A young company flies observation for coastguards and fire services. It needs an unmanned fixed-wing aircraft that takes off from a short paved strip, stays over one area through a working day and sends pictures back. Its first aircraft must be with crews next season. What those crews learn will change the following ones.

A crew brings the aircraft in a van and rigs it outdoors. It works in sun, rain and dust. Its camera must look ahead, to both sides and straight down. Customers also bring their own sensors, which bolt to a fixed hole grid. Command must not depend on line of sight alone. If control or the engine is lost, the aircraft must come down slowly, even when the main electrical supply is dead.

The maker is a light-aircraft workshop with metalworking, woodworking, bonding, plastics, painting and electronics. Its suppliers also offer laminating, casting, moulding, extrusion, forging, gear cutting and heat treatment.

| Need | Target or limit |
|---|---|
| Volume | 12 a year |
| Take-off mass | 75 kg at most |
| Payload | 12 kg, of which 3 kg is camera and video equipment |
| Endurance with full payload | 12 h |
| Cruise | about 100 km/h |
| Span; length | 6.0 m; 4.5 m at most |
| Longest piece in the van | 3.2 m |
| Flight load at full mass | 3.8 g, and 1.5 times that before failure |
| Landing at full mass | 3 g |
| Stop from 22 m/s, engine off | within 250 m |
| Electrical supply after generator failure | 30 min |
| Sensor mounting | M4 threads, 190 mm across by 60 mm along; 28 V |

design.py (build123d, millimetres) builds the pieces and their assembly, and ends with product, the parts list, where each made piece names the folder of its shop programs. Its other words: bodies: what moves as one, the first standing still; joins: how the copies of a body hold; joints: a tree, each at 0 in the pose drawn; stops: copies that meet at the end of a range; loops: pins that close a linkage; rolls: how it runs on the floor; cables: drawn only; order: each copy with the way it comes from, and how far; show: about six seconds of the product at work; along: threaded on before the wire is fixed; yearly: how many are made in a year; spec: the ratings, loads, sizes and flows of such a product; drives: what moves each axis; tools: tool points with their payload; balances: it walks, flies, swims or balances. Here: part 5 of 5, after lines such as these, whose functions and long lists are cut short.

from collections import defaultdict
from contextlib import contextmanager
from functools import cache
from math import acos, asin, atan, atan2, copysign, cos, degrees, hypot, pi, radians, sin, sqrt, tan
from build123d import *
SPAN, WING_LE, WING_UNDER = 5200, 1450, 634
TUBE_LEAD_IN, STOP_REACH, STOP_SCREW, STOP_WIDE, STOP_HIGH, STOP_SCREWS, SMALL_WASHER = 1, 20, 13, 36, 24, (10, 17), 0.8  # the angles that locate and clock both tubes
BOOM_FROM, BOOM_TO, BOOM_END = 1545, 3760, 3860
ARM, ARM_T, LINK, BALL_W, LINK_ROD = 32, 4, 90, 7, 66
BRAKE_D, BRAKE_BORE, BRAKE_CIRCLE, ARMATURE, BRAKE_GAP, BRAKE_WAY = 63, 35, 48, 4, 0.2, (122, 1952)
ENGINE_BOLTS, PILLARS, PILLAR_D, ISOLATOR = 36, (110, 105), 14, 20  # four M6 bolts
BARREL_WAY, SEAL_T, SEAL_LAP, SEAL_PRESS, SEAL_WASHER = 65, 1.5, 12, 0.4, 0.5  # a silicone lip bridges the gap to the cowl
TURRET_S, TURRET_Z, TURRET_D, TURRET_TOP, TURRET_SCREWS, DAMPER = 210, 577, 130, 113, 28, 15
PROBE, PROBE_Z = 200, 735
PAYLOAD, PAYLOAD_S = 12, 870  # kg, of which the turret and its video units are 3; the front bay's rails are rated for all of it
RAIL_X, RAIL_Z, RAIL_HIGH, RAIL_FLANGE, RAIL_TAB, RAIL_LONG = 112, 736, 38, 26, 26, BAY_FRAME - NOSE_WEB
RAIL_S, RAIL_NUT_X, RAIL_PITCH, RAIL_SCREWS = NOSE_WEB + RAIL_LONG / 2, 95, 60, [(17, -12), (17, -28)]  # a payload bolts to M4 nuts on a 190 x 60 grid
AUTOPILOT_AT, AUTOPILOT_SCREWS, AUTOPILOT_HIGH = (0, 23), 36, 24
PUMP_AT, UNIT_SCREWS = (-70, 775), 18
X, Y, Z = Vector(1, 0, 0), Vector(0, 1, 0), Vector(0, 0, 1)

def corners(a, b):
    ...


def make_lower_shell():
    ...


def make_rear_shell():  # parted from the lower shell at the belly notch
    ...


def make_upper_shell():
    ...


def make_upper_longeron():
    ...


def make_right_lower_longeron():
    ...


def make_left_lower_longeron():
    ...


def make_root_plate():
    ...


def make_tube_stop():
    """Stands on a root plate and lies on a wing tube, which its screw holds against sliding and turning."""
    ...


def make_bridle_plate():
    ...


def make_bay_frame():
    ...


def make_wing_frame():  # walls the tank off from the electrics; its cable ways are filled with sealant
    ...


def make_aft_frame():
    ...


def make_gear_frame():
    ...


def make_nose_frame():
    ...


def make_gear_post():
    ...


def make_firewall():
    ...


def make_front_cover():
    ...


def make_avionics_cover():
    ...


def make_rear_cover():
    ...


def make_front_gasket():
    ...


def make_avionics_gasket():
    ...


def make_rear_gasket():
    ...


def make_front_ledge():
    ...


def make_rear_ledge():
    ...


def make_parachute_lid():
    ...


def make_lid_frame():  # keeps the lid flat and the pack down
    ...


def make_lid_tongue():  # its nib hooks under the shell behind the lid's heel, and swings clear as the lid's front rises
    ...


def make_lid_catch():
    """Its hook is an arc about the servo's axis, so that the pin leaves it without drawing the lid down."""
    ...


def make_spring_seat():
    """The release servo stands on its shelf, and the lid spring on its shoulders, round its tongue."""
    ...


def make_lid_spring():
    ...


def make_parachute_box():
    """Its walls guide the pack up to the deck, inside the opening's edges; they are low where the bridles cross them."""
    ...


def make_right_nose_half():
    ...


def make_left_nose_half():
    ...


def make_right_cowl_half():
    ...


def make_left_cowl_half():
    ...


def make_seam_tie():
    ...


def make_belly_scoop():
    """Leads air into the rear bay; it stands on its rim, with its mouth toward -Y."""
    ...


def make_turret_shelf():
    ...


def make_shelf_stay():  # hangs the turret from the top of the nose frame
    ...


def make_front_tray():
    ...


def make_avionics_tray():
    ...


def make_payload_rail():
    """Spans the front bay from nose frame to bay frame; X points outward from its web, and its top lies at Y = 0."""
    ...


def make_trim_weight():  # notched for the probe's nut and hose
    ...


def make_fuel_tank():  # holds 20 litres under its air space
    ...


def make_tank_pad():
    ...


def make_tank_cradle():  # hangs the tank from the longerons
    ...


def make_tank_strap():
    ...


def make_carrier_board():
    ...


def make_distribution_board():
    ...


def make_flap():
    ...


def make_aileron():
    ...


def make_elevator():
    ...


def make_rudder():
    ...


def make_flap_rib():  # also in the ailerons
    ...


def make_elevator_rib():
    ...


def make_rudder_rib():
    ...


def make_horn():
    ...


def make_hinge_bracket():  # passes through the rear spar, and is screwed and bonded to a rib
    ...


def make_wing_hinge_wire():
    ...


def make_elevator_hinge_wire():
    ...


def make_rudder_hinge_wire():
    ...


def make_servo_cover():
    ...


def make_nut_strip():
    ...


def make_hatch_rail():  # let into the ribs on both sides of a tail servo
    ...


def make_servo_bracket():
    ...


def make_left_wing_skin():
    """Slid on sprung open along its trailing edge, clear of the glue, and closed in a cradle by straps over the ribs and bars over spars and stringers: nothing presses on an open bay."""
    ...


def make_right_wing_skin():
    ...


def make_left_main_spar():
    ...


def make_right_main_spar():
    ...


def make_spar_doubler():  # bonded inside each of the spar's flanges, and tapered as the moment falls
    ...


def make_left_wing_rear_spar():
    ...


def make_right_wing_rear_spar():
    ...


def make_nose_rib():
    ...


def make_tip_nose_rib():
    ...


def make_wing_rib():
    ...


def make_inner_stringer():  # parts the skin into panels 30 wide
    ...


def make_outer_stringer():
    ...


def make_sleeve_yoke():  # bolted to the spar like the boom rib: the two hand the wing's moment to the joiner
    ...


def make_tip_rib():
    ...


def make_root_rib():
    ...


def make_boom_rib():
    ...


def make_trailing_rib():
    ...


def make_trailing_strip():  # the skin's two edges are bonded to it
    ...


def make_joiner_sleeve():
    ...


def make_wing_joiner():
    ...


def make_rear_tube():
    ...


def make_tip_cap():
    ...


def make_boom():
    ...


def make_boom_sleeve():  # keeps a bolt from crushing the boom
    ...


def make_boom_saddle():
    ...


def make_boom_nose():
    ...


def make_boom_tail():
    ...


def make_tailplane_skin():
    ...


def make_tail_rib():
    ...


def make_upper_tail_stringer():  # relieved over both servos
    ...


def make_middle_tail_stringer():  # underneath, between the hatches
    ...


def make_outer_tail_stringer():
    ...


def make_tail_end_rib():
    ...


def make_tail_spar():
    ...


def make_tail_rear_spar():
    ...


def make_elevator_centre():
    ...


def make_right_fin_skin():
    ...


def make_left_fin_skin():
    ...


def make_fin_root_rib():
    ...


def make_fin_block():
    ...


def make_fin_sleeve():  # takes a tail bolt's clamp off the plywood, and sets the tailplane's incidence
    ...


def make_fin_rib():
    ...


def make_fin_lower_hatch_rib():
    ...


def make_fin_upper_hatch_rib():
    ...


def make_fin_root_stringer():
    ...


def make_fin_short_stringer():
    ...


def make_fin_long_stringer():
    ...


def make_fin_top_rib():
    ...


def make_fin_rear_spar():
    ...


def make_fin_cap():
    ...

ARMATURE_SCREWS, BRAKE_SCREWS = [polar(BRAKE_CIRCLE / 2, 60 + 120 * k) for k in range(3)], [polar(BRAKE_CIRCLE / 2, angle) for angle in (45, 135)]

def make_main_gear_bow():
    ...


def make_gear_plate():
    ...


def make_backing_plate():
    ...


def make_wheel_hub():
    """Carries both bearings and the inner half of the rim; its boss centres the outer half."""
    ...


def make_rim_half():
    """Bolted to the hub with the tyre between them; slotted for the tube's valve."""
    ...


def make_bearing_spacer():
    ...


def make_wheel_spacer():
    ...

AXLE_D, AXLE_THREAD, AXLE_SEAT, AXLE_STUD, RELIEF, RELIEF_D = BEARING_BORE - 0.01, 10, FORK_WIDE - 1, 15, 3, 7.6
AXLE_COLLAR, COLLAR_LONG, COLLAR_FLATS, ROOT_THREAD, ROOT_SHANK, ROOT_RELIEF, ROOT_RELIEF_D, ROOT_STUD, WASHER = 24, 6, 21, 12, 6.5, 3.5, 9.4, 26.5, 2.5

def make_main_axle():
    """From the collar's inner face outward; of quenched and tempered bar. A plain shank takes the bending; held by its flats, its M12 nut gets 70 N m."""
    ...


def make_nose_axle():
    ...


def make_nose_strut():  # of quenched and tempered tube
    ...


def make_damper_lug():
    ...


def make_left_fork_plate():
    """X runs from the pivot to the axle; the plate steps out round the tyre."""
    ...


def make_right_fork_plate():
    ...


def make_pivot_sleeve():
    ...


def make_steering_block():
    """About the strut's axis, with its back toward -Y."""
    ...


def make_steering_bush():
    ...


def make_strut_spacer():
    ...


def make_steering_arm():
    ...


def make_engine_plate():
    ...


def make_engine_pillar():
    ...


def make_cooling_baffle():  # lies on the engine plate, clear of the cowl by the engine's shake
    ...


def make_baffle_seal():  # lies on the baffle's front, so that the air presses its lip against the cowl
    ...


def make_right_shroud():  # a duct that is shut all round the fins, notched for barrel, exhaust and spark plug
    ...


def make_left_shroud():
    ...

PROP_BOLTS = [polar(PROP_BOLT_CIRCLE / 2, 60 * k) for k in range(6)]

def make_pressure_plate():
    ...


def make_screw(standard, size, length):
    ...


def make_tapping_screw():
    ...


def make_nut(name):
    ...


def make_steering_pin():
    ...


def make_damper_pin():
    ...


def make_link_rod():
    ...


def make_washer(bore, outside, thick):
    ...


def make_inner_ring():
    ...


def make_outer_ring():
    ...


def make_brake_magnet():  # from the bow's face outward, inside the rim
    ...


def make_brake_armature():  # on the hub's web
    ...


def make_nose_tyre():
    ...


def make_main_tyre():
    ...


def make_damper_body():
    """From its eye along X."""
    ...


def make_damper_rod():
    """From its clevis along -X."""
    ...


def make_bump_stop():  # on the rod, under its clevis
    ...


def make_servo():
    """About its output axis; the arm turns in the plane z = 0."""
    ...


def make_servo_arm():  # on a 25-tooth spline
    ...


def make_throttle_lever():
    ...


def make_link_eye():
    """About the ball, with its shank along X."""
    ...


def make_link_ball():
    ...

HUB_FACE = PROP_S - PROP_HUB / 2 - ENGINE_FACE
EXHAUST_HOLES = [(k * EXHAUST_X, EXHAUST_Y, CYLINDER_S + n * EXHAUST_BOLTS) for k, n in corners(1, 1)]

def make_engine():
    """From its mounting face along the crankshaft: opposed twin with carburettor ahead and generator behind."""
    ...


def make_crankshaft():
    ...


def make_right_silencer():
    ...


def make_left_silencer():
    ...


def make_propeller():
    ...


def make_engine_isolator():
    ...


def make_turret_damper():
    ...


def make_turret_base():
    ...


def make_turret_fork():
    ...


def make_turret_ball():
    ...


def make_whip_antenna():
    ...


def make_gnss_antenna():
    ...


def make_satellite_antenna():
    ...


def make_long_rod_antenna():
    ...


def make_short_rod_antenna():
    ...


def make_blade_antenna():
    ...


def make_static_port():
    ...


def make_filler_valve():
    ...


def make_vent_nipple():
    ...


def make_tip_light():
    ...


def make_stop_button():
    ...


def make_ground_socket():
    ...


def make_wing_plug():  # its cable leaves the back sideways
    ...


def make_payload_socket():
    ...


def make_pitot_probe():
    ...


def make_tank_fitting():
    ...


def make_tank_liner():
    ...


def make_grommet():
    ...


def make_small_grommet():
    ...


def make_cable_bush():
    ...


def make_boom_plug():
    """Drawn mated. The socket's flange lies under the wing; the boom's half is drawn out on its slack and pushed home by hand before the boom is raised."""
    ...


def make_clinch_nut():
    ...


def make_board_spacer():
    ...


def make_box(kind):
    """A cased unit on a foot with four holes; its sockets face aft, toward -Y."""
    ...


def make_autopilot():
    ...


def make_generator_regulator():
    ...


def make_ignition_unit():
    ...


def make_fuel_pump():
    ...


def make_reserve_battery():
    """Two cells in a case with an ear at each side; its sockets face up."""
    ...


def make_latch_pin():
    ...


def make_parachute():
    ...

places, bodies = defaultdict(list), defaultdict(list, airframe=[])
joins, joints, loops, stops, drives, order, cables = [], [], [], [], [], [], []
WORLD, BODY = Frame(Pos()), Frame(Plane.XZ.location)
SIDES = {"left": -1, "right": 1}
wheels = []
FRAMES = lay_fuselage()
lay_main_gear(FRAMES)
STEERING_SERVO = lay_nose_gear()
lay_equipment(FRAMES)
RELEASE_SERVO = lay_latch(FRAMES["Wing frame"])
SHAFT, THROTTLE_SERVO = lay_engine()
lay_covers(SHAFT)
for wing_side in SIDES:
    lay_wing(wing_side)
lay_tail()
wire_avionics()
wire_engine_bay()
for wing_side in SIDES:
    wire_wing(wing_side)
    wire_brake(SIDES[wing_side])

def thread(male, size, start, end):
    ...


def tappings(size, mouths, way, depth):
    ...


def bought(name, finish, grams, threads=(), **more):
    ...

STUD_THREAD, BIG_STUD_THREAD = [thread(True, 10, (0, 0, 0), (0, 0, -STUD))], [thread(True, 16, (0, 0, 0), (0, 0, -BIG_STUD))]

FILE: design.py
UNIT_THREADS = tappings(4, [(k * UNIT_SCREWS, 0, 0) for k in (-1, 1)], Z, 11)
SERVO_UNIT = "servo 20 x 40, brushless, 8.4 V, 6.1 N m, 300:1 steel gears, magnetic encoder, IP67, with 25T arm"
ENGINE_UNIT = "two-stroke petrol aero motor, two opposed cylinders, 140 cm3, 8 kW at 7000 rpm, with carburettor, Hall and head temperature sensors and 500 W generator"
TURRET_UNIT = "pan and tilt camera turret 130, 28 V 25 W, direct-drive motors, encoders, gyros and slip ring"
BRAKE_UNIT = "electromagnetic brake 63, power on, 5 N m, 28 V 11 W, with leaf-sprung armature"
DAMPER_UNIT, LINK_UNIT = "oil shock absorber 16 with elastomer spring stack and bump stop, 300 N preload, 3 kN at 12 stroke", "ball link M3"
BLACK, STEEL = "black plastic", "stainless steel"

BOUGHT = {
    "Servo": bought(SERVO_UNIT, "black anodised aluminium", 76),
    "Servo arm": bought(SERVO_UNIT, "aluminium", 5, tappings(3, [(ARM, 0, -ARM_T / 2)], Z, ARM_T)),
    "Link eye": bought(LINK_UNIT, BLACK, 1, tappings(3, [(21, 0, 0)], -X, 11)),
    "Link ball": bought(LINK_UNIT, STEEL, 1),
    "Link rod": {"bought": f"ROD M3x{LINK_ROD}"},
    "Engine": bought(ENGINE_UNIT, "aluminium", 3700, tappings(6, corners(ENGINE_BOLTS, ENGINE_BOLTS), Z, 14) + tappings(5, EXHAUST_HOLES, Y, 14)),
    "Crankshaft": bought(ENGINE_UNIT, "aluminium", 900, tappings(5, [p + Z * HUB_FACE for p in PROP_BOLTS], -Z, 17)),
    "Throttle lever": bought(ENGINE_UNIT, STEEL, 12, tappings(3, [(ARM, 0, -ARM_T / 2)], Z, ARM_T)),
    "Left silencer": bought("silencer for the left cylinder", STEEL, 260),
    "Right silencer": bought("silencer for the right cylinder", STEEL, 260),
    "Propeller": bought("carbon pusher propeller 28 x 14, two blades", BLACK, 230),
    "Engine isolator": bought("rubber bobbin mount 25 x 20, two M6 studs", "black rubber", 30, [thread(True, 6, (0, 0, 0), (0, 0, -12)), thread(True, 6, (0, 0, ISOLATOR), (0, 0, ISOLATOR + 12))]),
    "Generator regulator": bought("rectifier and regulator 28 V 500 W", "black anodised aluminium", 380, UNIT_THREADS),
    "Ignition unit": bought("twin spark ignition unit 28 V 10 W with speed and temperature outputs and kill input", "aluminium", 170, UNIT_THREADS),
    "Fuel pump": bought("fuel pump 28 V 8 W with filter", BLACK, 160, UNIT_THREADS),
    "Tank fitting": bought("expanding NBR tank bung with clamp screw, pick-up, vent and level sensor", "black rubber", 70, material="rubber NBR"),
    "Tank liner": bought("endless band of closed-cell NBR foam 40 x 4", "black foam", 18, material="foam"),
    "Filler valve": bought("fuel filler valve M10", "black anodised aluminium", 25, STUD_THREAD),
    "Vent nipple": bought("tank vent nipple M10", "aluminium", 6, STUD_THREAD),
    "Grommet": bought("rubber grommet for a 22 hole", "black rubber", 3, material="rubber"),
    "Small grommet": bought("silicone grommet for a 12 hole", "black rubber", 0.3, material="silicone"),
    "Cable bush": bought("nylon cable bush for a 14 hole", BLACK, 0.7),
    "Boom plug": bought("keyed push-pull connector 12, flange socket and cable plug, 6 poles, 8 A", BLACK, 10),
    "Turret base": bought(TURRET_UNIT, "black paint", 350, tappings(4, [(*p, TURRET_TOP) for p in corners(TURRET_SCREWS, TURRET_SCREWS)], -Z, 8)),
    "Turret fork": bought(TURRET_UNIT, "black paint", 350),
    "Turret ball": bought(TURRET_UNIT, "black paint", 700),
    "Turret damper": bought("rubber bobbin mount 15 x 15, M4 stud and thread", "black rubber", 7, [thread(True, 4, (0, 0, 0), (0, 0, -6)), *tappings(4, [(0, 0, DAMPER)], -Z, 8)]),
    "Pitot probe": bought("pitot probe 10 x 310, M10", STEEL, 70, STUD_THREAD),
    "Static port": bought("static port M10", "aluminium", 15, STUD_THREAD),
    "Whip antenna": bought("whip antenna 900 MHz", BLACK, 30, STUD_THREAD),
    "GNSS antenna": bought("GNSS antenna 70 with receiver, 5 V 0.6 W, serial output", "dark grey plastic", 110, STUD_THREAD),
    "Satellite antenna": bought("satellite link antenna with modem, 5 V 2 W", "#8fa0b0 plastic", 180, STUD_THREAD),
    "Long rod antenna": bought("rod antenna 2.3 GHz", BLACK, 50, STUD_THREAD),
    "Short rod antenna": bought("rod antenna 900 MHz", BLACK, 25, STUD_THREAD),
    "Blade antenna": bought("blade antenna 1090 MHz", "light grey plastic", 70, STUD_THREAD),
    "Tip light": bought("LED position light 28 V 2 W", "clear", 20, STUD_THREAD),
    "Stop button": bought("latching emergency stop button 16, two opening contacts, 28 V 3 A", BLACK, 20, BIG_STUD_THREAD),
    "Ground socket": bought("ground power socket 16, 28 V 15 A, with a flight cap that bridges two more pairs of poles", BLACK, 30, BIG_STUD_THREAD),
    "Wing plug": bought("keyed push-pull panel connector 16 with right-angle outlet, 14 poles, 8 A", "black anodised aluminium", 25, BIG_STUD_THREAD),
    "Payload socket": bought("keyed push-pull panel connector 16, 6 poles, 8 A", "black anodised aluminium", 20, BIG_STUD_THREAD),
    "Battery": bought("lithium-ion battery 25.2 V 17 Ah in a hard case, with protection board, thermistor, switch input and serial gauge", "blue plastic", 2600),
    "Command radio": bought("command radio 28 V 10 W with switch output", "black anodised aluminium", 320),
    "Video radio": bought("video radio 28 V 25 W", "black anodised aluminium", 380),
    "Transponder": bought("transponder 28 V 8 W", "black anodised aluminium", 300),
    "Video processor": bought("video processor 28 V 15 W", "black anodised aluminium", 350),
    **{f"{side.title()} servo converter": bought("DC converter 28 V to 8.4 V, 25 A", "black anodised aluminium", 190) for side in SIDES},
    "Autopilot": bought("autopilot module 5 V 3 W with inertial, magnetic and air data sensors", "dark grey paint", 80,
                        tappings(3, [(*p, 0) for p in corners(AUTOPILOT_SCREWS / 2, AUTOPILOT_SCREWS / 2)], Z, 9)),
    "Board spacer": bought("spacer 6 x 3.2 x 8", "aluminium", 0.5),
    "Reserve battery": bought("lithium-ion battery 7.4 V 2.6 Ah in a hard case, with charger, protection board, thermistor and switch input", "blue plastic", 135),
    "Latch pin": bought("stainless spacer 6 x 3.2 x 8", STEEL, 1.3),
    "Parachute": bought("packed recovery parachute for 75 kg, in a waterproof deployment bag with a spring-loaded pilot chute", "orange fabric", 3000, material="fabric"),
    "Damper body": bought(DAMPER_UNIT, STEEL, 60),
    "Damper rod": bought(DAMPER_UNIT, STEEL, 30),
    "Bump stop": bought(DAMPER_UNIT, "black rubber", 1.5, material="rubber"),
    "Nose tyre": bought("air tyre 175 x 50 with wire beads, inner tube and bent valve, 2.5 bar, 130 km/h", "black rubber", 260, material="rubber"),
    "Main tyre": bought("air tyre 190 x 50 with wire beads, inner tube and bent valve, 2.5 bar, 130 km/h", "black rubber", 310, material="rubber"),
    "Brake magnet": bought(BRAKE_UNIT, "zinc steel", 220, tappings(4, BRAKE_SCREWS, Z, 10)),
    "Brake armature": bought(BRAKE_UNIT, "zinc steel", 65, tappings(3, ARMATURE_SCREWS, -Z, ARMATURE)),
    "Bearing inner ring": {"bought": "BEARING 6001"},
    "Bearing outer ring": {"bought": "BEARING 6001"},
    "Clinch nut M4": {"bought": "CLINCH M4"},
    "Steering pin": bought("slotted spring pin 4 x 28, ISO 8752", STEEL, 1.6),
    "Damper pin": {"bought": "ISO2338 5x12"},
    "Tapping screw 2.9x19": {"bought": "TAPPING 2.9x19"},
    "Axle screw M6x12, thread lock": {"bought": "ISO7380 M6x12", "finish": STEEL},
    "Board screw M3x12, thread lock": {"bought": "ISO7380 M3x12", "finish": STEEL},
    "Board screw M3x16, thread lock": {"bought": "ISO7380 M3x16", "finish": STEEL},
    "Bolt M5x35": {"bought": "ISO4762 M5x35", "finish": STEEL},
    "Bolt M6x100, thread lock": {"bought": "ISO4762 M6x100", "finish": STEEL},
    "Bolt M6x16, thread lock": {"bought": "ISO4762 M6x16", "finish": STEEL},
    "Bolt M6x20, thread lock": {"bought": "ISO4762 M6x20", "finish": STEEL},
    "Bolt M6x25, thread lock": {"bought": "ISO4762 M6x25", "finish": STEEL},
    "Bolt M6x80, thread lock": {"bought": "ISO4762 M6x80", "finish": STEEL},
    "Button screw M3x10, thread lock": {"bought": "ISO7380 M3x10", "finish": STEEL},
    "Button screw M3x6, thread lock": {"bought": "ISO7380 M3x6", "finish": STEEL},
    "Button screw M4x12, thread lock": {"bought": "ISO7380 M4x12", "finish": STEEL},
    "Button screw M4x6, thread lock": {"bought": "ISO7380 M4x6", "finish": STEEL},
    "Button screw M4x8, thread lock": {"bought": "ISO7380 M4x8", "finish": STEEL},
    "Cap screw M3x6, thread lock": {"bought": "ISO4762 M3x6", "finish": STEEL},
    "Cap screw M5x16, thread lock": {"bought": "ISO4762 M5x16", "finish": STEEL},
    "Cap screw M5x8, thread lock": {"bought": "ISO4762 M5x8", "finish": STEEL},
    "Fairing screw M4x6, nylon patch": {"bought": "ISO7380 M4x6", "finish": STEEL},
    "Link screw M3x10, thread lock": {"bought": "ISO4762 M3x10", "finish": STEEL},
    "Lock nut M10": {"bought": "ISO7040 M10", "finish": STEEL},
    "Lock nut M12": {"bought": "ISO7040 M12", "finish": STEEL},
    "Lock nut M3": {"bought": "ISO10511 M3", "finish": STEEL},
    "Lock nut M5": {"bought": "ISO7040 M5", "finish": STEEL},
    "Lock nut M6": {"bought": "ISO7040 M6", "finish": STEEL},
    "Lock screw M5x20, thread lock": {"bought": "ISO7380 M5x20", "finish": STEEL},
    "Lock screw M5x25, thread lock": {"bought": "ISO7380 M5x25", "finish": STEEL},
    "Propeller bolt M5x45, thread lock": {"bought": "ISO4762 M5x45", "finish": STEEL},
    "Shroud screw M3x8": {"bought": "ISO7380 M3x8", "finish": STEEL},
    "Spar screw M5x10, thread lock": {"bought": "ISO7380 M5x10", "finish": STEEL},

    "Tail bolt M5x40, thread lock": {"bought": "ISO7380 M5x40", "finish": STEEL},
    "Thin nut M10": {"bought": "ISO4035 M10", "finish": STEEL},
    "Thin nut M16": {"bought": "ISO4035 M16x1.5", "finish": STEEL},
    "Trim bolt M5x60": {"bought": "ISO4762 M5x60", "finish": STEEL},
    "Armature screw M3x8, thread lock": {"bought": "ISO7380 M3x8", "finish": STEEL},
    "Bracket screw M3x8, thread lock": {"bought": "ISO7380 M3x8", "finish": STEEL},
    "Bracket screw M3x25, thread lock": {"bought": "ISO4762 M3x25", "finish": STEEL},
    "Brake screw M4x16, thread lock": {"bought": "ISO4762 M4x16", "finish": STEEL},
    "Latch screw M3x12, thread lock": {"bought": "ISO4762 M3x12", "finish": STEEL},
    "Rim screw M4x12": {"bought": "ISO7380 M4x12", "finish": STEEL},
    "Lock nut M4": {"bought": "ISO10511 M4", "finish": STEEL},
    "Washer M3": {"bought": "ISO7089 M3", "finish": STEEL},
    "Washer M12": {"bought": "ISO7089 M12", "finish": STEEL},
    "Washer M4": {"bought": "ISO7089 M4", "finish": STEEL},
}

MADE = {
    ("aluminium 5052-H32", "white paint"): ["Lower shell", "Rear shell", "Upper shell", "Front cover", "Avionics cover", "Rear cover", "Parachute lid", "Left wing skin",
        "Right wing skin", "Flap", "Aileron", "Elevator", "Rudder", "Tailplane skin", "Left fin skin", "Right fin skin", "Servo cover"],
    ("aluminium 5052-H32", "aluminium"): ["Nose frame", "Firewall", "Parachute box", "Turret shelf", "Tank strap", "Tank cradle", "Spring seat",
        "Shelf stay", "Servo bracket", "Bridle plate", "Front tray", "Avionics tray", "Payload rail", "Tube stop", "Seam tie", "Cooling baffle", "Left shroud", "Right shroud",
        "Left wing rear spar", "Right wing rear spar", "Tail rear spar", "Fin rear spar"],
    ("aluminium 6061-T6", "aluminium"): ["Upper longeron", "Left lower longeron", "Right lower longeron", "Root plate", "Front ledge", "Rear ledge", "Lid tongue",
        "Flap rib", "Elevator rib", "Rudder rib", "Horn", "Hinge bracket", "Nut strip", "Hatch rail", "Gear post", "Left main spar", "Right main spar", "Boom rib", "Joiner sleeve", "Boom sleeve",
        "Boom saddle", "Tail end rib", "Tail spar", "Fin root rib", "Gear plate", "Backing plate", "Bearing spacer", "Wheel spacer", "Steering block", "Strut spacer",
        "Steering arm", "Engine plate", "Engine pillar", "Pressure plate", "Sleeve yoke", "Fin sleeve", "Spar doubler"],
    ("aluminium 6061-T6", "white paint"): ["Boom"],
    ("aluminium 6061-T6", "blue anodised aluminium"): ["Wheel hub", "Rim half"],
    ("aluminium 7075-T6", "aluminium"): ["Wing joiner", "Rear tube"],
    ("aluminium 7075-T6", "dark grey paint"): ["Main gear bow"],
    ("plywood", "plywood"): ["Bay frame", "Wing frame", "Gear frame", "Aft frame", "Nose rib", "Tip nose rib", "Wing rib", "Tip rib", "Root rib",
        "Trailing rib", "Tail rib", "Fin block", "Fin rib", "Fin top rib", "Inner stringer", "Outer stringer", "Lid frame",
        "Fin lower hatch rib", "Fin upper hatch rib", "Upper tail stringer", "Middle tail stringer", "Outer tail stringer", "Fin root stringer", "Fin short stringer", "Fin long stringer"],
    ("spruce", "spruce"): ["Trailing strip"],
    ("mild steel S235", "zinc steel"): ["Trim weight"],
    ("PC", "white paint"): ["Left nose half", "Right nose half"],
    ("PPSU", "white plastic"): ["Left cowl half", "Right cowl half"],
    ("ASA", "white plastic"): ["Belly scoop", "Tip cap", "Boom nose", "Boom tail", "Elevator centre", "Fin cap"],
    ("HDPE", "white plastic"): ["Fuel tank"],
    ("foam", "black foam"): ["Tank pad", "Front gasket", "Avionics gasket", "Rear gasket"],
    ("silicone", "red rubber"): ["Baffle seal"],
    ("FR4", "green plastic"): ["Carrier board", "Distribution board"],
    ("stainless steel 304", "stainless steel"): ["Wing hinge wire", "Elevator hinge wire", "Rudder hinge wire", "Left fork plate", "Right fork plate", "Lid spring", "Lid catch"],
    ("stainless steel 303", "stainless steel"): ["Nose axle", "Pivot sleeve"],
    ("alloy steel 42CrMo4", "zinc steel"): ["Main axle"],
    ("alloy steel 42CrMo4", "nickel"): ["Nose strut"],
    ("structural steel S355", "nickel"): ["Damper lug"],
    ("phosphor bronze", "bronze"): ["Steering bush"],
}
PLANNED = {"Main axle": [thread(True, ROOT_THREAD, (0, 0, -ROOT_SHANK - ROOT_RELIEF), (0, 0, -ROOT_STUD)), thread(True, AXLE_THREAD, (0, 0, AXLE_SEAT + RELIEF), (0, 0, AXLE_SEAT + AXLE_STUD))]}

if __name__ == "__main__":
    assembly = Compound(children=[
        places["Lower shell"][0] * make_lower_shell(),  # Lower shell-1
        places["Left lower longeron"][0] * make_left_lower_longeron(),  # Left lower longeron-1
        places["Right lower longeron"][0] * make_right_lower_longeron(),  # Right lower longeron-1
        places["Rear shell"][0] * make_rear_shell(),  # Rear shell-1
        *[at * make_upper_longeron() for at in places["Upper longeron"]],  # Upper longeron
        *[at * make_root_plate() for at in places["Root plate"]],  # Root plate
        places["Gear frame"][0] * make_gear_frame(),  # Gear frame-1
        places["Aft frame"][0] * make_aft_frame(),  # Aft frame-1
        places["Wing frame"][0] * make_wing_frame(),  # Wing frame-1
        places["Bay frame"][0] * make_bay_frame(),  # Bay frame-1
        places["Nose frame"][0] * make_nose_frame(),  # Nose frame-1
        *[at * make_clinch_nut() for at in places["Clinch nut M4"]],  # Clinch nut M4
        places["Gear post"][0] * make_gear_post(),  # Gear post-1
        *[at * make_screw("ISO7380", 4, 6) for at in places["Button screw M4x6, thread lock"]],  # Button screw M4x6, thread lock
        places["Firewall"][0] * make_firewall(),  # Firewall-1
        *[at * make_tube_stop() for at in places["Tube stop"]],  # Tube stop
        *[at * make_wing_plug() for at in places["Wing plug"]],  # Wing plug
        *[at * make_nut("ISO4035 M16x1.5") for at in places["Thin nut M16"]],  # Thin nut M16
        places["Long rod antenna"][0] * make_long_rod_antenna(),  # Long rod antenna-1
        *[at * make_nut("ISO4035 M10") for at in places["Thin nut M10"]],  # Thin nut M10
        places["Short rod antenna"][0] * make_short_rod_antenna(),  # Short rod antenna-1
        places["Blade antenna"][0] * make_blade_antenna(),  # Blade antenna-1
        places["Vent nipple"][0] * make_vent_nipple(),  # Vent nipple-1
        places["Belly scoop"][0] * make_belly_scoop(),  # Belly scoop-1
        places["Gear plate"][0] * make_gear_plate(),  # Gear plate-1
        *[at * make_screw("ISO4762", 5, 8) for at in places["Cap screw M5x8, thread lock"]],  # Cap screw M5x8, thread lock
        *[at * make_backing_plate() for at in places["Backing plate"]],  # Backing plate
        places["Main gear bow"][0] * make_main_gear_bow(),  # Main gear bow-1
        *[at * make_main_axle() for at in places["Main axle"]],  # Main axle
        *[at * make_washer(13, 24, WASHER) for at in places["Washer M12"]],  # Washer M12
        *[at * make_washer(4.3, 9, SMALL_WASHER) for at in places["Washer M4"]],  # Washer M4
        *[at * make_nut("ISO7040 M12") for at in places["Lock nut M12"]],  # Lock nut M12
        *[at * make_nut("ISO7040 M10") for at in places["Lock nut M10"]],  # Lock nut M10
        *[at * make_wheel_hub() for at in places["Wheel hub"]],  # Wheel hub
        *[at * make_rim_half() for at in places["Rim half"]],  # Rim half
        *[at * make_screw("ISO7380", 4, 12) for at in places["Rim screw M4x12"]],  # Rim screw M4x12
        *[at * make_nut("ISO10511 M4") for at in places["Lock nut M4"]],  # Lock nut M4
        *[at * make_brake_magnet() for at in places["Brake magnet"]],  # Brake magnet
        *[at * make_brake_armature() for at in places["Brake armature"]],  # Brake armature
        *[at * make_screw("ISO4762", 4, 16) for at in places["Brake screw M4x16, thread lock"]],  # Brake screw M4x16, thread lock
        *[at * make_screw("ISO7380", 3, 8) for at in places["Armature screw M3x8, thread lock"]],  # Armature screw M3x8, thread lock
        *[at * make_main_tyre() for at in places["Main tyre"]],  # Main tyre
        *[at * make_outer_ring() for at in places["Bearing outer ring"]],  # Bearing outer ring
        *[at * make_inner_ring() for at in places["Bearing inner ring"]],  # Bearing inner ring
        *[at * make_bearing_spacer() for at in places["Bearing spacer"]],  # Bearing spacer
        *[at * make_wheel_spacer() for at in places["Wheel spacer"]],  # Wheel spacer
        *[at * make_screw("ISO4762", 6, 25) for at in places["Bolt M6x25, thread lock"]],  # Bolt M6x25, thread lock
        places["Steering block"][0] * make_steering_block(),  # Steering block-1
        *[at * make_steering_bush() for at in places["Steering bush"]],  # Steering bush
        *[at * make_screw("ISO4762", 5, 16) for at in places["Cap screw M5x16, thread lock"]],  # Cap screw M5x16, thread lock
        places["Strut spacer"][0] * make_strut_spacer(),  # Strut spacer-1
        places["Steering arm"][0] * make_steering_arm(),  # Steering arm-1
        places["Nose strut"][0] * make_nose_strut(),  # Nose strut-1
        places["Damper lug"][0] * make_damper_lug(),  # Damper lug-1
        places["Damper body"][0] * make_damper_body(),  # Damper body-1
        places["Damper rod"][0] * make_damper_rod(),  # Damper rod-1
        places["Bump stop"][0] * make_bump_stop(),  # Bump stop-1
        places["Damper pin"][0] * make_damper_pin(),  # Damper pin-1
        *[at * make_pivot_sleeve() for at in places["Pivot sleeve"]],  # Pivot sleeve
        places["Left fork plate"][0] * make_left_fork_plate(),  # Left fork plate-1
        places["Right fork plate"][0] * make_right_fork_plate(),  # Right fork plate-1
        *[at * make_screw("ISO4762", 5, 35) for at in places["Bolt M5x35"]],  # Bolt M5x35
        *[at * make_nut("ISO7040 M5") for at in places["Lock nut M5"]],  # Lock nut M5
        places["Nose tyre"][0] * make_nose_tyre(),  # Nose tyre-1
        places["Nose axle"][0] * make_nose_axle(),  # Nose axle-1
        *[at * make_screw("ISO7380", 6, 12) for at in places["Axle screw M6x12, thread lock"]],  # Axle screw M6x12, thread lock
        places["Steering pin"][0] * make_steering_pin(),  # Steering pin-1
        *[at * make_servo_bracket() for at in places["Servo bracket"]],  # Servo bracket
        *[at * make_servo() for at in places["Servo"]],  # Servo
        *[at * make_servo_arm() for at in places["Servo arm"]],  # Servo arm
        *[at * make_screw("ISO4762", 3, 6) for at in places["Cap screw M3x6, thread lock"]],  # Cap screw M3x6, thread lock
        *[at * make_link_rod() for at in places["Link rod"]],  # Link rod
        *[at * make_link_eye() for at in places["Link eye"]],  # Link eye
        *[at * make_link_ball() for at in places["Link ball"]],  # Link ball
        *[at * make_screw("ISO4762", 3, 10) for at in places["Link screw M3x10, thread lock"]],  # Link screw M3x10, thread lock
        *[at * make_tank_pad() for at in places["Tank pad"]],  # Tank pad
        *[at * make_tank_cradle() for at in places["Tank cradle"]],  # Tank cradle
        places["Fuel tank"][0] * make_fuel_tank(),  # Fuel tank-1
        places["Tank fitting"][0] * make_tank_fitting(),  # Tank fitting-1
        *[at * make_tank_liner() for at in places["Tank liner"]],  # Tank liner
        *[at * make_tank_strap() for at in places["Tank strap"]],  # Tank strap
        places["Parachute box"][0] * make_parachute_box(),  # Parachute box-1
        *[at * make_nut_strip() for at in places["Nut strip"]],  # Nut strip
        *[at * make_screw("ISO7380", 3, 10) for at in places["Button screw M3x10, thread lock"]],  # Button screw M3x10, thread lock
        *[at * make_bridle_plate() for at in places["Bridle plate"]],  # Bridle plate
        places["Front tray"][0] * make_front_tray(),  # Front tray-1
        places["Battery"][0] * make_box("battery"),  # Battery-1
        *[at * make_screw("ISO7380", 3, 6) for at in places["Button screw M3x6, thread lock"]],  # Button screw M3x6, thread lock
        places["Command radio"][0] * make_box("radio"),  # Command radio-1
        places["Video radio"][0] * make_box("radio"),  # Video radio-1
        places["Transponder"][0] * make_box("radio"),  # Transponder-1
        places["Video processor"][0] * make_box("radio"),  # Video processor-1
        places["Avionics tray"][0] * make_avionics_tray(),  # Avionics tray-1
        places["Left servo converter"][0] * make_box("converter"),  # Left servo converter-1
        places["Right servo converter"][0] * make_box("converter"),  # Right servo converter-1
        *[at * make_board_spacer() for at in places["Board spacer"]],  # Board spacer
        places["Autopilot"][0] * make_autopilot(),  # Autopilot-1
        places["Carrier board"][0] * make_carrier_board(),  # Carrier board-1
        *[at * make_screw("ISO7380", 3, 16) for at in places["Board screw M3x16, thread lock"]],  # Board screw M3x16, thread lock
        *[at * make_screw("ISO7380", 3, 12) for at in places["Board screw M3x12, thread lock"]],  # Board screw M3x12, thread lock
        places["Distribution board"][0] * make_distribution_board(),  # Distribution board-1
        places["Generator regulator"][0] * make_generator_regulator(),  # Generator regulator-1
        places["Ignition unit"][0] * make_ignition_unit(),  # Ignition unit-1
        *[at * make_payload_rail() for at in places["Payload rail"]],  # Payload rail
        places["Payload socket"][0] * make_payload_socket(),  # Payload socket-1
        places["Static port"][0] * make_static_port(),  # Static port-1
        places["Filler valve"][0] * make_filler_valve(),  # Filler valve-1
        *[at * make_grommet() for at in places["Grommet"]],  # Grommet
        places["Fuel pump"][0] * make_fuel_pump(),  # Fuel pump-1
        places["Spring seat"][0] * make_spring_seat(),  # Spring seat-1
        places["Lid spring"][0] * make_lid_spring(),  # Lid spring-1
        places["Reserve battery"][0] * make_reserve_battery(),  # Reserve battery-1
        places["Latch pin"][0] * make_latch_pin(),  # Latch pin-1
        *[at * make_screw("ISO4762", 3, 12) for at in places["Latch screw M3x12, thread lock"]],  # Latch screw M3x12, thread lock
        *[at * make_screw("ISO7380", 4, 12) for at in places["Button screw M4x12, thread lock"]],  # Button screw M4x12, thread lock
        *[at * make_engine_isolator() for at in places["Engine isolator"]],  # Engine isolator
        *[at * make_nut("ISO7040 M6") for at in places["Lock nut M6"]],  # Lock nut M6
        *[at * make_engine_pillar() for at in places["Engine pillar"]],  # Engine pillar
        places["Engine"][0] * make_engine(),  # Engine-1
        places["Crankshaft"][0] * make_crankshaft(),  # Crankshaft-1
        places["Throttle lever"][0] * make_throttle_lever(),  # Throttle lever-1
        places["Engine plate"][0] * make_engine_plate(),  # Engine plate-1
        places["Cooling baffle"][0] * make_cooling_baffle(),  # Cooling baffle-1
        places["Baffle seal"][0] * make_baffle_seal(),  # Baffle seal-1
        *[at * make_washer(3.2, 7, SEAL_WASHER) for at in places["Washer M3"]],  # Washer M3
        places["Left shroud"][0] * make_left_shroud(),  # Left shroud-1
        places["Right shroud"][0] * make_right_shroud(),  # Right shroud-1
        *[at * make_screw("ISO7380", 3, 8) for at in places["Shroud screw M3x8"]],  # Shroud screw M3x8
        *[at * make_nut("ISO10511 M3") for at in places["Lock nut M3"]],  # Lock nut M3
        *[at * make_screw("ISO4762", 6, 20) for at in places["Bolt M6x20, thread lock"]],  # Bolt M6x20, thread lock
        *[at * make_screw("ISO4762", 6, 16) for at in places["Bolt M6x16, thread lock"]],  # Bolt M6x16, thread lock
        places["Left silencer"][0] * make_left_silencer(),  # Left silencer-1
        places["Right silencer"][0] * make_right_silencer(),  # Right silencer-1
        places["Parachute"][0] * make_parachute(),  # Parachute-1
        places["Upper shell"][0] * make_upper_shell(),  # Upper shell-1
        places["Front ledge"][0] * make_front_ledge(),  # Front ledge-1
        places["Rear ledge"][0] * make_rear_ledge(),  # Rear ledge-1
        places["Stop button"][0] * make_stop_button(),  # Stop button-1
        places["Ground socket"][0] * make_ground_socket(),  # Ground socket-1
        places["Parachute lid"][0] * make_parachute_lid(),  # Parachute lid-1
        places["Lid frame"][0] * make_lid_frame(),  # Lid frame-1
        places["Lid tongue"][0] * make_lid_tongue(),  # Lid tongue-1
        places["Lid catch"][0] * make_lid_catch(),  # Lid catch-1
        places["Front cover"][0] * make_front_cover(),  # Front cover-1
        places["Whip antenna"][0] * make_whip_antenna(),  # Whip antenna-1
        places["GNSS antenna"][0] * make_gnss_antenna(),  # GNSS antenna-1
        places["Satellite antenna"][0] * make_satellite_antenna(),  # Satellite antenna-1
        places["Turret shelf"][0] * make_turret_shelf(),  # Turret shelf-1
        places["Shelf stay"][0] * make_shelf_stay(),  # Shelf stay-1
        places["Turret base"][0] * make_turret_base(),  # Turret base-1
        places["Turret fork"][0] * make_turret_fork(),  # Turret fork-1
        places["Turret ball"][0] * make_turret_ball(),  # Turret ball-1
        *[at * make_turret_damper() for at in places["Turret damper"]],  # Turret damper
        places["Pitot probe"][0] * make_pitot_probe(),  # Pitot probe-1
        places["Left nose half"][0] * make_left_nose_half(),  # Left nose half-1
        places["Right nose half"][0] * make_right_nose_half(),  # Right nose half-1
        *[at * make_seam_tie() for at in places["Seam tie"]],  # Seam tie
        *[at * make_spar_doubler() for at in places["Spar doubler"]],  # Spar doubler
        *[at * make_trim_weight() for at in places["Trim weight"]],  # Trim weight
        *[at * make_screw("ISO4762", 5, 60) for at in places["Trim bolt M5x60"]],  # Trim bolt M5x60
        places["Front gasket"][0] * make_front_gasket(),  # Front gasket-1
        places["Avionics gasket"][0] * make_avionics_gasket(),  # Avionics gasket-1
        places["Rear gasket"][0] * make_rear_gasket(),  # Rear gasket-1
        *[at * make_screw("ISO7380", 4, 8) for at in places["Button screw M4x8, thread lock"]],  # Button screw M4x8, thread lock
        places["Avionics cover"][0] * make_avionics_cover(),  # Avionics cover-1
        places["Rear cover"][0] * make_rear_cover(),  # Rear cover-1
        places["Left cowl half"][0] * make_left_cowl_half(),  # Left cowl half-1
        places["Right cowl half"][0] * make_right_cowl_half(),  # Right cowl half-1
        *[at * make_screw("ISO7380", 4, 6) for at in places["Fairing screw M4x6, nylon patch"]],  # Fairing screw M4x6, nylon patch
        places["Propeller"][0] * make_propeller(),  # Propeller-1
        places["Pressure plate"][0] * make_pressure_plate(),  # Pressure plate-1
        *[at * make_screw("ISO4762", 5, 45) for at in places["Propeller bolt M5x45, thread lock"]],  # Propeller bolt M5x45, thread lock
        places["Wing joiner"][0] * make_wing_joiner(),  # Wing joiner-1
        places["Rear tube"][0] * make_rear_tube(),  # Rear tube-1
        places["Left main spar"][0] * make_left_main_spar(),  # Left main spar-1
        places["Right main spar"][0] * make_right_main_spar(),  # Right main spar-1
        *[at * make_small_grommet() for at in places["Small grommet"]],  # Small grommet
        *[at * make_nose_rib() for at in places["Nose rib"]],  # Nose rib
        *[at * make_tip_nose_rib() for at in places["Tip nose rib"]],  # Tip nose rib
        *[at * make_root_rib() for at in places["Root rib"]],  # Root rib
        *[at * make_wing_rib() for at in places["Wing rib"]],  # Wing rib
        *[at * make_boom_rib() for at in places["Boom rib"]],  # Boom rib
        *[at * make_tip_rib() for at in places["Tip rib"]],  # Tip rib
        *[at * make_sleeve_yoke() for at in places["Sleeve yoke"]],  # Sleeve yoke
        *[at * make_screw("ISO7380", 5, 10) for at in places["Spar screw M5x10, thread lock"]],  # Spar screw M5x10, thread lock
        *[at * make_inner_stringer() for at in places["Inner stringer"]],  # Inner stringer
        *[at * make_outer_stringer() for at in places["Outer stringer"]],  # Outer stringer
        *[at * make_trailing_strip() for at in places["Trailing strip"]],  # Trailing strip
        *[at * make_joiner_sleeve() for at in places["Joiner sleeve"]],  # Joiner sleeve
        *[at * make_hinge_bracket() for at in places["Hinge bracket"]],  # Hinge bracket
        places["Left wing rear spar"][0] * make_left_wing_rear_spar(),  # Left wing rear spar-1
        places["Right wing rear spar"][0] * make_right_wing_rear_spar(),  # Right wing rear spar-1
        *[at * make_trailing_rib() for at in places["Trailing rib"]],  # Trailing rib
        places["Left wing skin"][0] * make_left_wing_skin(),  # Left wing skin-1
        *[at * make_flap() for at in places["Flap"]],  # Flap
        *[at * make_flap_rib() for at in places["Flap rib"]],  # Flap rib
        *[at * make_horn() for at in places["Horn"]],  # Horn
        *[at * make_aileron() for at in places["Aileron"]],  # Aileron
        *[at * make_wing_hinge_wire() for at in places["Wing hinge wire"]],  # Wing hinge wire
        *[at * make_servo_cover() for at in places["Servo cover"]],  # Servo cover
        *[at * make_tip_cap() for at in places["Tip cap"]],  # Tip cap
        *[at * make_tip_light() for at in places["Tip light"]],  # Tip light
        *[at * make_tapping_screw() for at in places["Tapping screw 2.9x19"]],  # Tapping screw 2.9x19
        *[at * make_screw("ISO7380", 5, 20) for at in places["Lock screw M5x20, thread lock"]],  # Lock screw M5x20, thread lock
        *[at * make_screw("ISO7380", 5, 25) for at in places["Lock screw M5x25, thread lock"]],  # Lock screw M5x25, thread lock
        places["Right wing skin"][0] * make_right_wing_skin(),  # Right wing skin-1
        places["Tail spar"][0] * make_tail_spar(),  # Tail spar-1
        *[at * make_tail_rib() for at in places["Tail rib"]],  # Tail rib
        *[at * make_tail_end_rib() for at in places["Tail end rib"]],  # Tail end rib
        *[at * make_cable_bush() for at in places["Cable bush"]],  # Cable bush
        places["Tail rear spar"][0] * make_tail_rear_spar(),  # Tail rear spar-1
        places["Tailplane skin"][0] * make_tailplane_skin(),  # Tailplane skin-1
        places["Elevator centre"][0] * make_elevator_centre(),  # Elevator centre-1
        *[at * make_elevator() for at in places["Elevator"]],  # Elevator
        *[at * make_elevator_rib() for at in places["Elevator rib"]],  # Elevator rib
        places["Elevator hinge wire"][0] * make_elevator_hinge_wire(),  # Elevator hinge wire-1
        *[at * make_fin_rear_spar() for at in places["Fin rear spar"]],  # Fin rear spar
        *[at * make_fin_root_rib() for at in places["Fin root rib"]],  # Fin root rib
        *[at * make_fin_block() for at in places["Fin block"]],  # Fin block
        *[at * make_fin_sleeve() for at in places["Fin sleeve"]],  # Fin sleeve
        *[at * make_fin_rib() for at in places["Fin rib"]],  # Fin rib
        *[at * make_fin_top_rib() for at in places["Fin top rib"]],  # Fin top rib
        *[at * make_fin_lower_hatch_rib() for at in places["Fin lower hatch rib"]],  # Fin lower hatch rib
        *[at * make_fin_upper_hatch_rib() for at in places["Fin upper hatch rib"]],  # Fin upper hatch rib
        *[at * make_upper_tail_stringer() for at in places["Upper tail stringer"]],  # Upper tail stringer
        *[at * make_middle_tail_stringer() for at in places["Middle tail stringer"]],  # Middle tail stringer
        *[at * make_outer_tail_stringer() for at in places["Outer tail stringer"]],  # Outer tail stringer
        *[at * make_fin_root_stringer() for at in places["Fin root stringer"]],  # Fin root stringer
        *[at * make_fin_short_stringer() for at in places["Fin short stringer"]],  # Fin short stringer
        *[at * make_fin_long_stringer() for at in places["Fin long stringer"]],  # Fin long stringer
        *[at * make_hatch_rail() for at in places["Hatch rail"]],  # Hatch rail
        *[at * make_screw("ISO7380", 3, 8) for at in places["Bracket screw M3x8, thread lock"]],  # Bracket screw M3x8, thread lock
        *[at * make_screw("ISO4762", 3, 25) for at in places["Bracket screw M3x25, thread lock"]],  # Bracket screw M3x25, thread lock
        places["Left fin skin"][0] * make_left_fin_skin(),  # Left fin skin-1
        *[at * make_boom() for at in places["Boom"]],  # Boom
        *[at * make_boom_sleeve() for at in places["Boom sleeve"]],  # Boom sleeve
        *[at * make_boom_nose() for at in places["Boom nose"]],  # Boom nose
        *[at * make_boom_tail() for at in places["Boom tail"]],  # Boom tail
        *[at * make_boom_plug() for at in places["Boom plug"]],  # Boom plug
        *[at * make_boom_saddle() for at in places["Boom saddle"]],  # Boom saddle
        *[at * make_screw("ISO4762", 6, 80) for at in places["Bolt M6x80, thread lock"]],  # Bolt M6x80, thread lock
        *[at * make_rudder() for at in places["Rudder"]],  # Rudder
        *[at * make_rudder_rib() for at in places["Rudder rib"]],  # Rudder rib
        *[at * make_rudder_hinge_wire() for at in places["Rudder hinge wire"]],  # Rudder hinge wire
        *[at * make_fin_cap() for at in places["Fin cap"]],  # Fin cap
        *[at * make_screw("ISO7380", 5, 40) for at in places["Tail bolt M5x40, thread lock"]],  # Tail bolt M5x40, thread lock
        places["Right fin skin"][0] * make_right_fin_skin(),  # Right fin skin-1
        *[at * make_screw("ISO4762", 6, 100) for at in places["Bolt M6x100, thread lock"]],  # Bolt M6x100, thread lock
    ])

product = {
    "name": "Fixed-wing observation aircraft (UAV)",
    "yearly": 12,
    "pieces": {**{name: {"folder": name.lower().replace(" ", "_"), "material": material, "finish": finish, **({"threads": PLANNED[name]} if name in PLANNED else {})}
                  for (material, finish), names in MADE.items() for name in names}, **BOUGHT},
    "bodies": bodies,
    "joins": joins,
    "joints": joints,
    "loops": loops,
    "stops": stops,
    "drives": drives,
    "tools": [{"on": "Turret ball-1", "at": [0, TURRET_D / 2 - TURRET_S - 12, TURRET_Z], "payload_kg": 0},
              *({"on": f"Payload rail-{n}", "at": [k * RAIL_NUT_X, -PAYLOAD_S, RAIL_Z], "payload_kg": PAYLOAD / 2} for n, k in enumerate(SIDES.values(), 1))],
    "balances": True,
    "rolls": {"along": [0, 1, 0], "wheels": wheels},
    "cables": cables,
    "order": order,
    "show": [
        {"move": {"left flap": 35, "right flap": 8, "turret tilt": -60, "turret pan": 60, "nose steering": 25, "left rudder": 22, "right rudder": -22}, "seconds": 1.2},
        {"move": {"left aileron": 20, "right aileron": -20, "left elevator": -22, "right elevator": -22, "turret pan": -60, "nose steering": -25, "left rudder": -22, "right rudder": 22,
                  "throttle": 20, "propeller": 720}, "seconds": 1.4},
        {"move": {"left aileron": -20, "right aileron": 20, "left flap": 20, "right flap": -7, "nose steering": 0, "left rudder": 0, "right rudder": 0, "turret pan": 0, "turret tilt": -15,
                  "throttle": 80, "propeller": 2160}, "seconds": 1.4, "steady": True},
        {"move": {"left aileron": 0, "right aileron": 0, "left elevator": 22, "right elevator": 22, "propeller": 5400, "roll": 1500}, "seconds": 2, "steady": True},
    ],
    # In aluminium, with brakes and reserve battery, it comes to 57.6 kg and 1.8 of trim weight, before cables, paint and glue: a full tank with the turret alone leaves 1.0 kg for them, and the whole payload leaves room for 11.5 litres less their weight
    # It balances at 42% of the chord with the trim weights, and at 27% with 9 kg of payload in their stead; the neutral point lies at 53%
    "spec": {"size": [SPAN, BOOM_END + PROBE, None], "grams": 52000, "volts": 28, "watts": 250, "use": "vehicle, outdoor"},
}
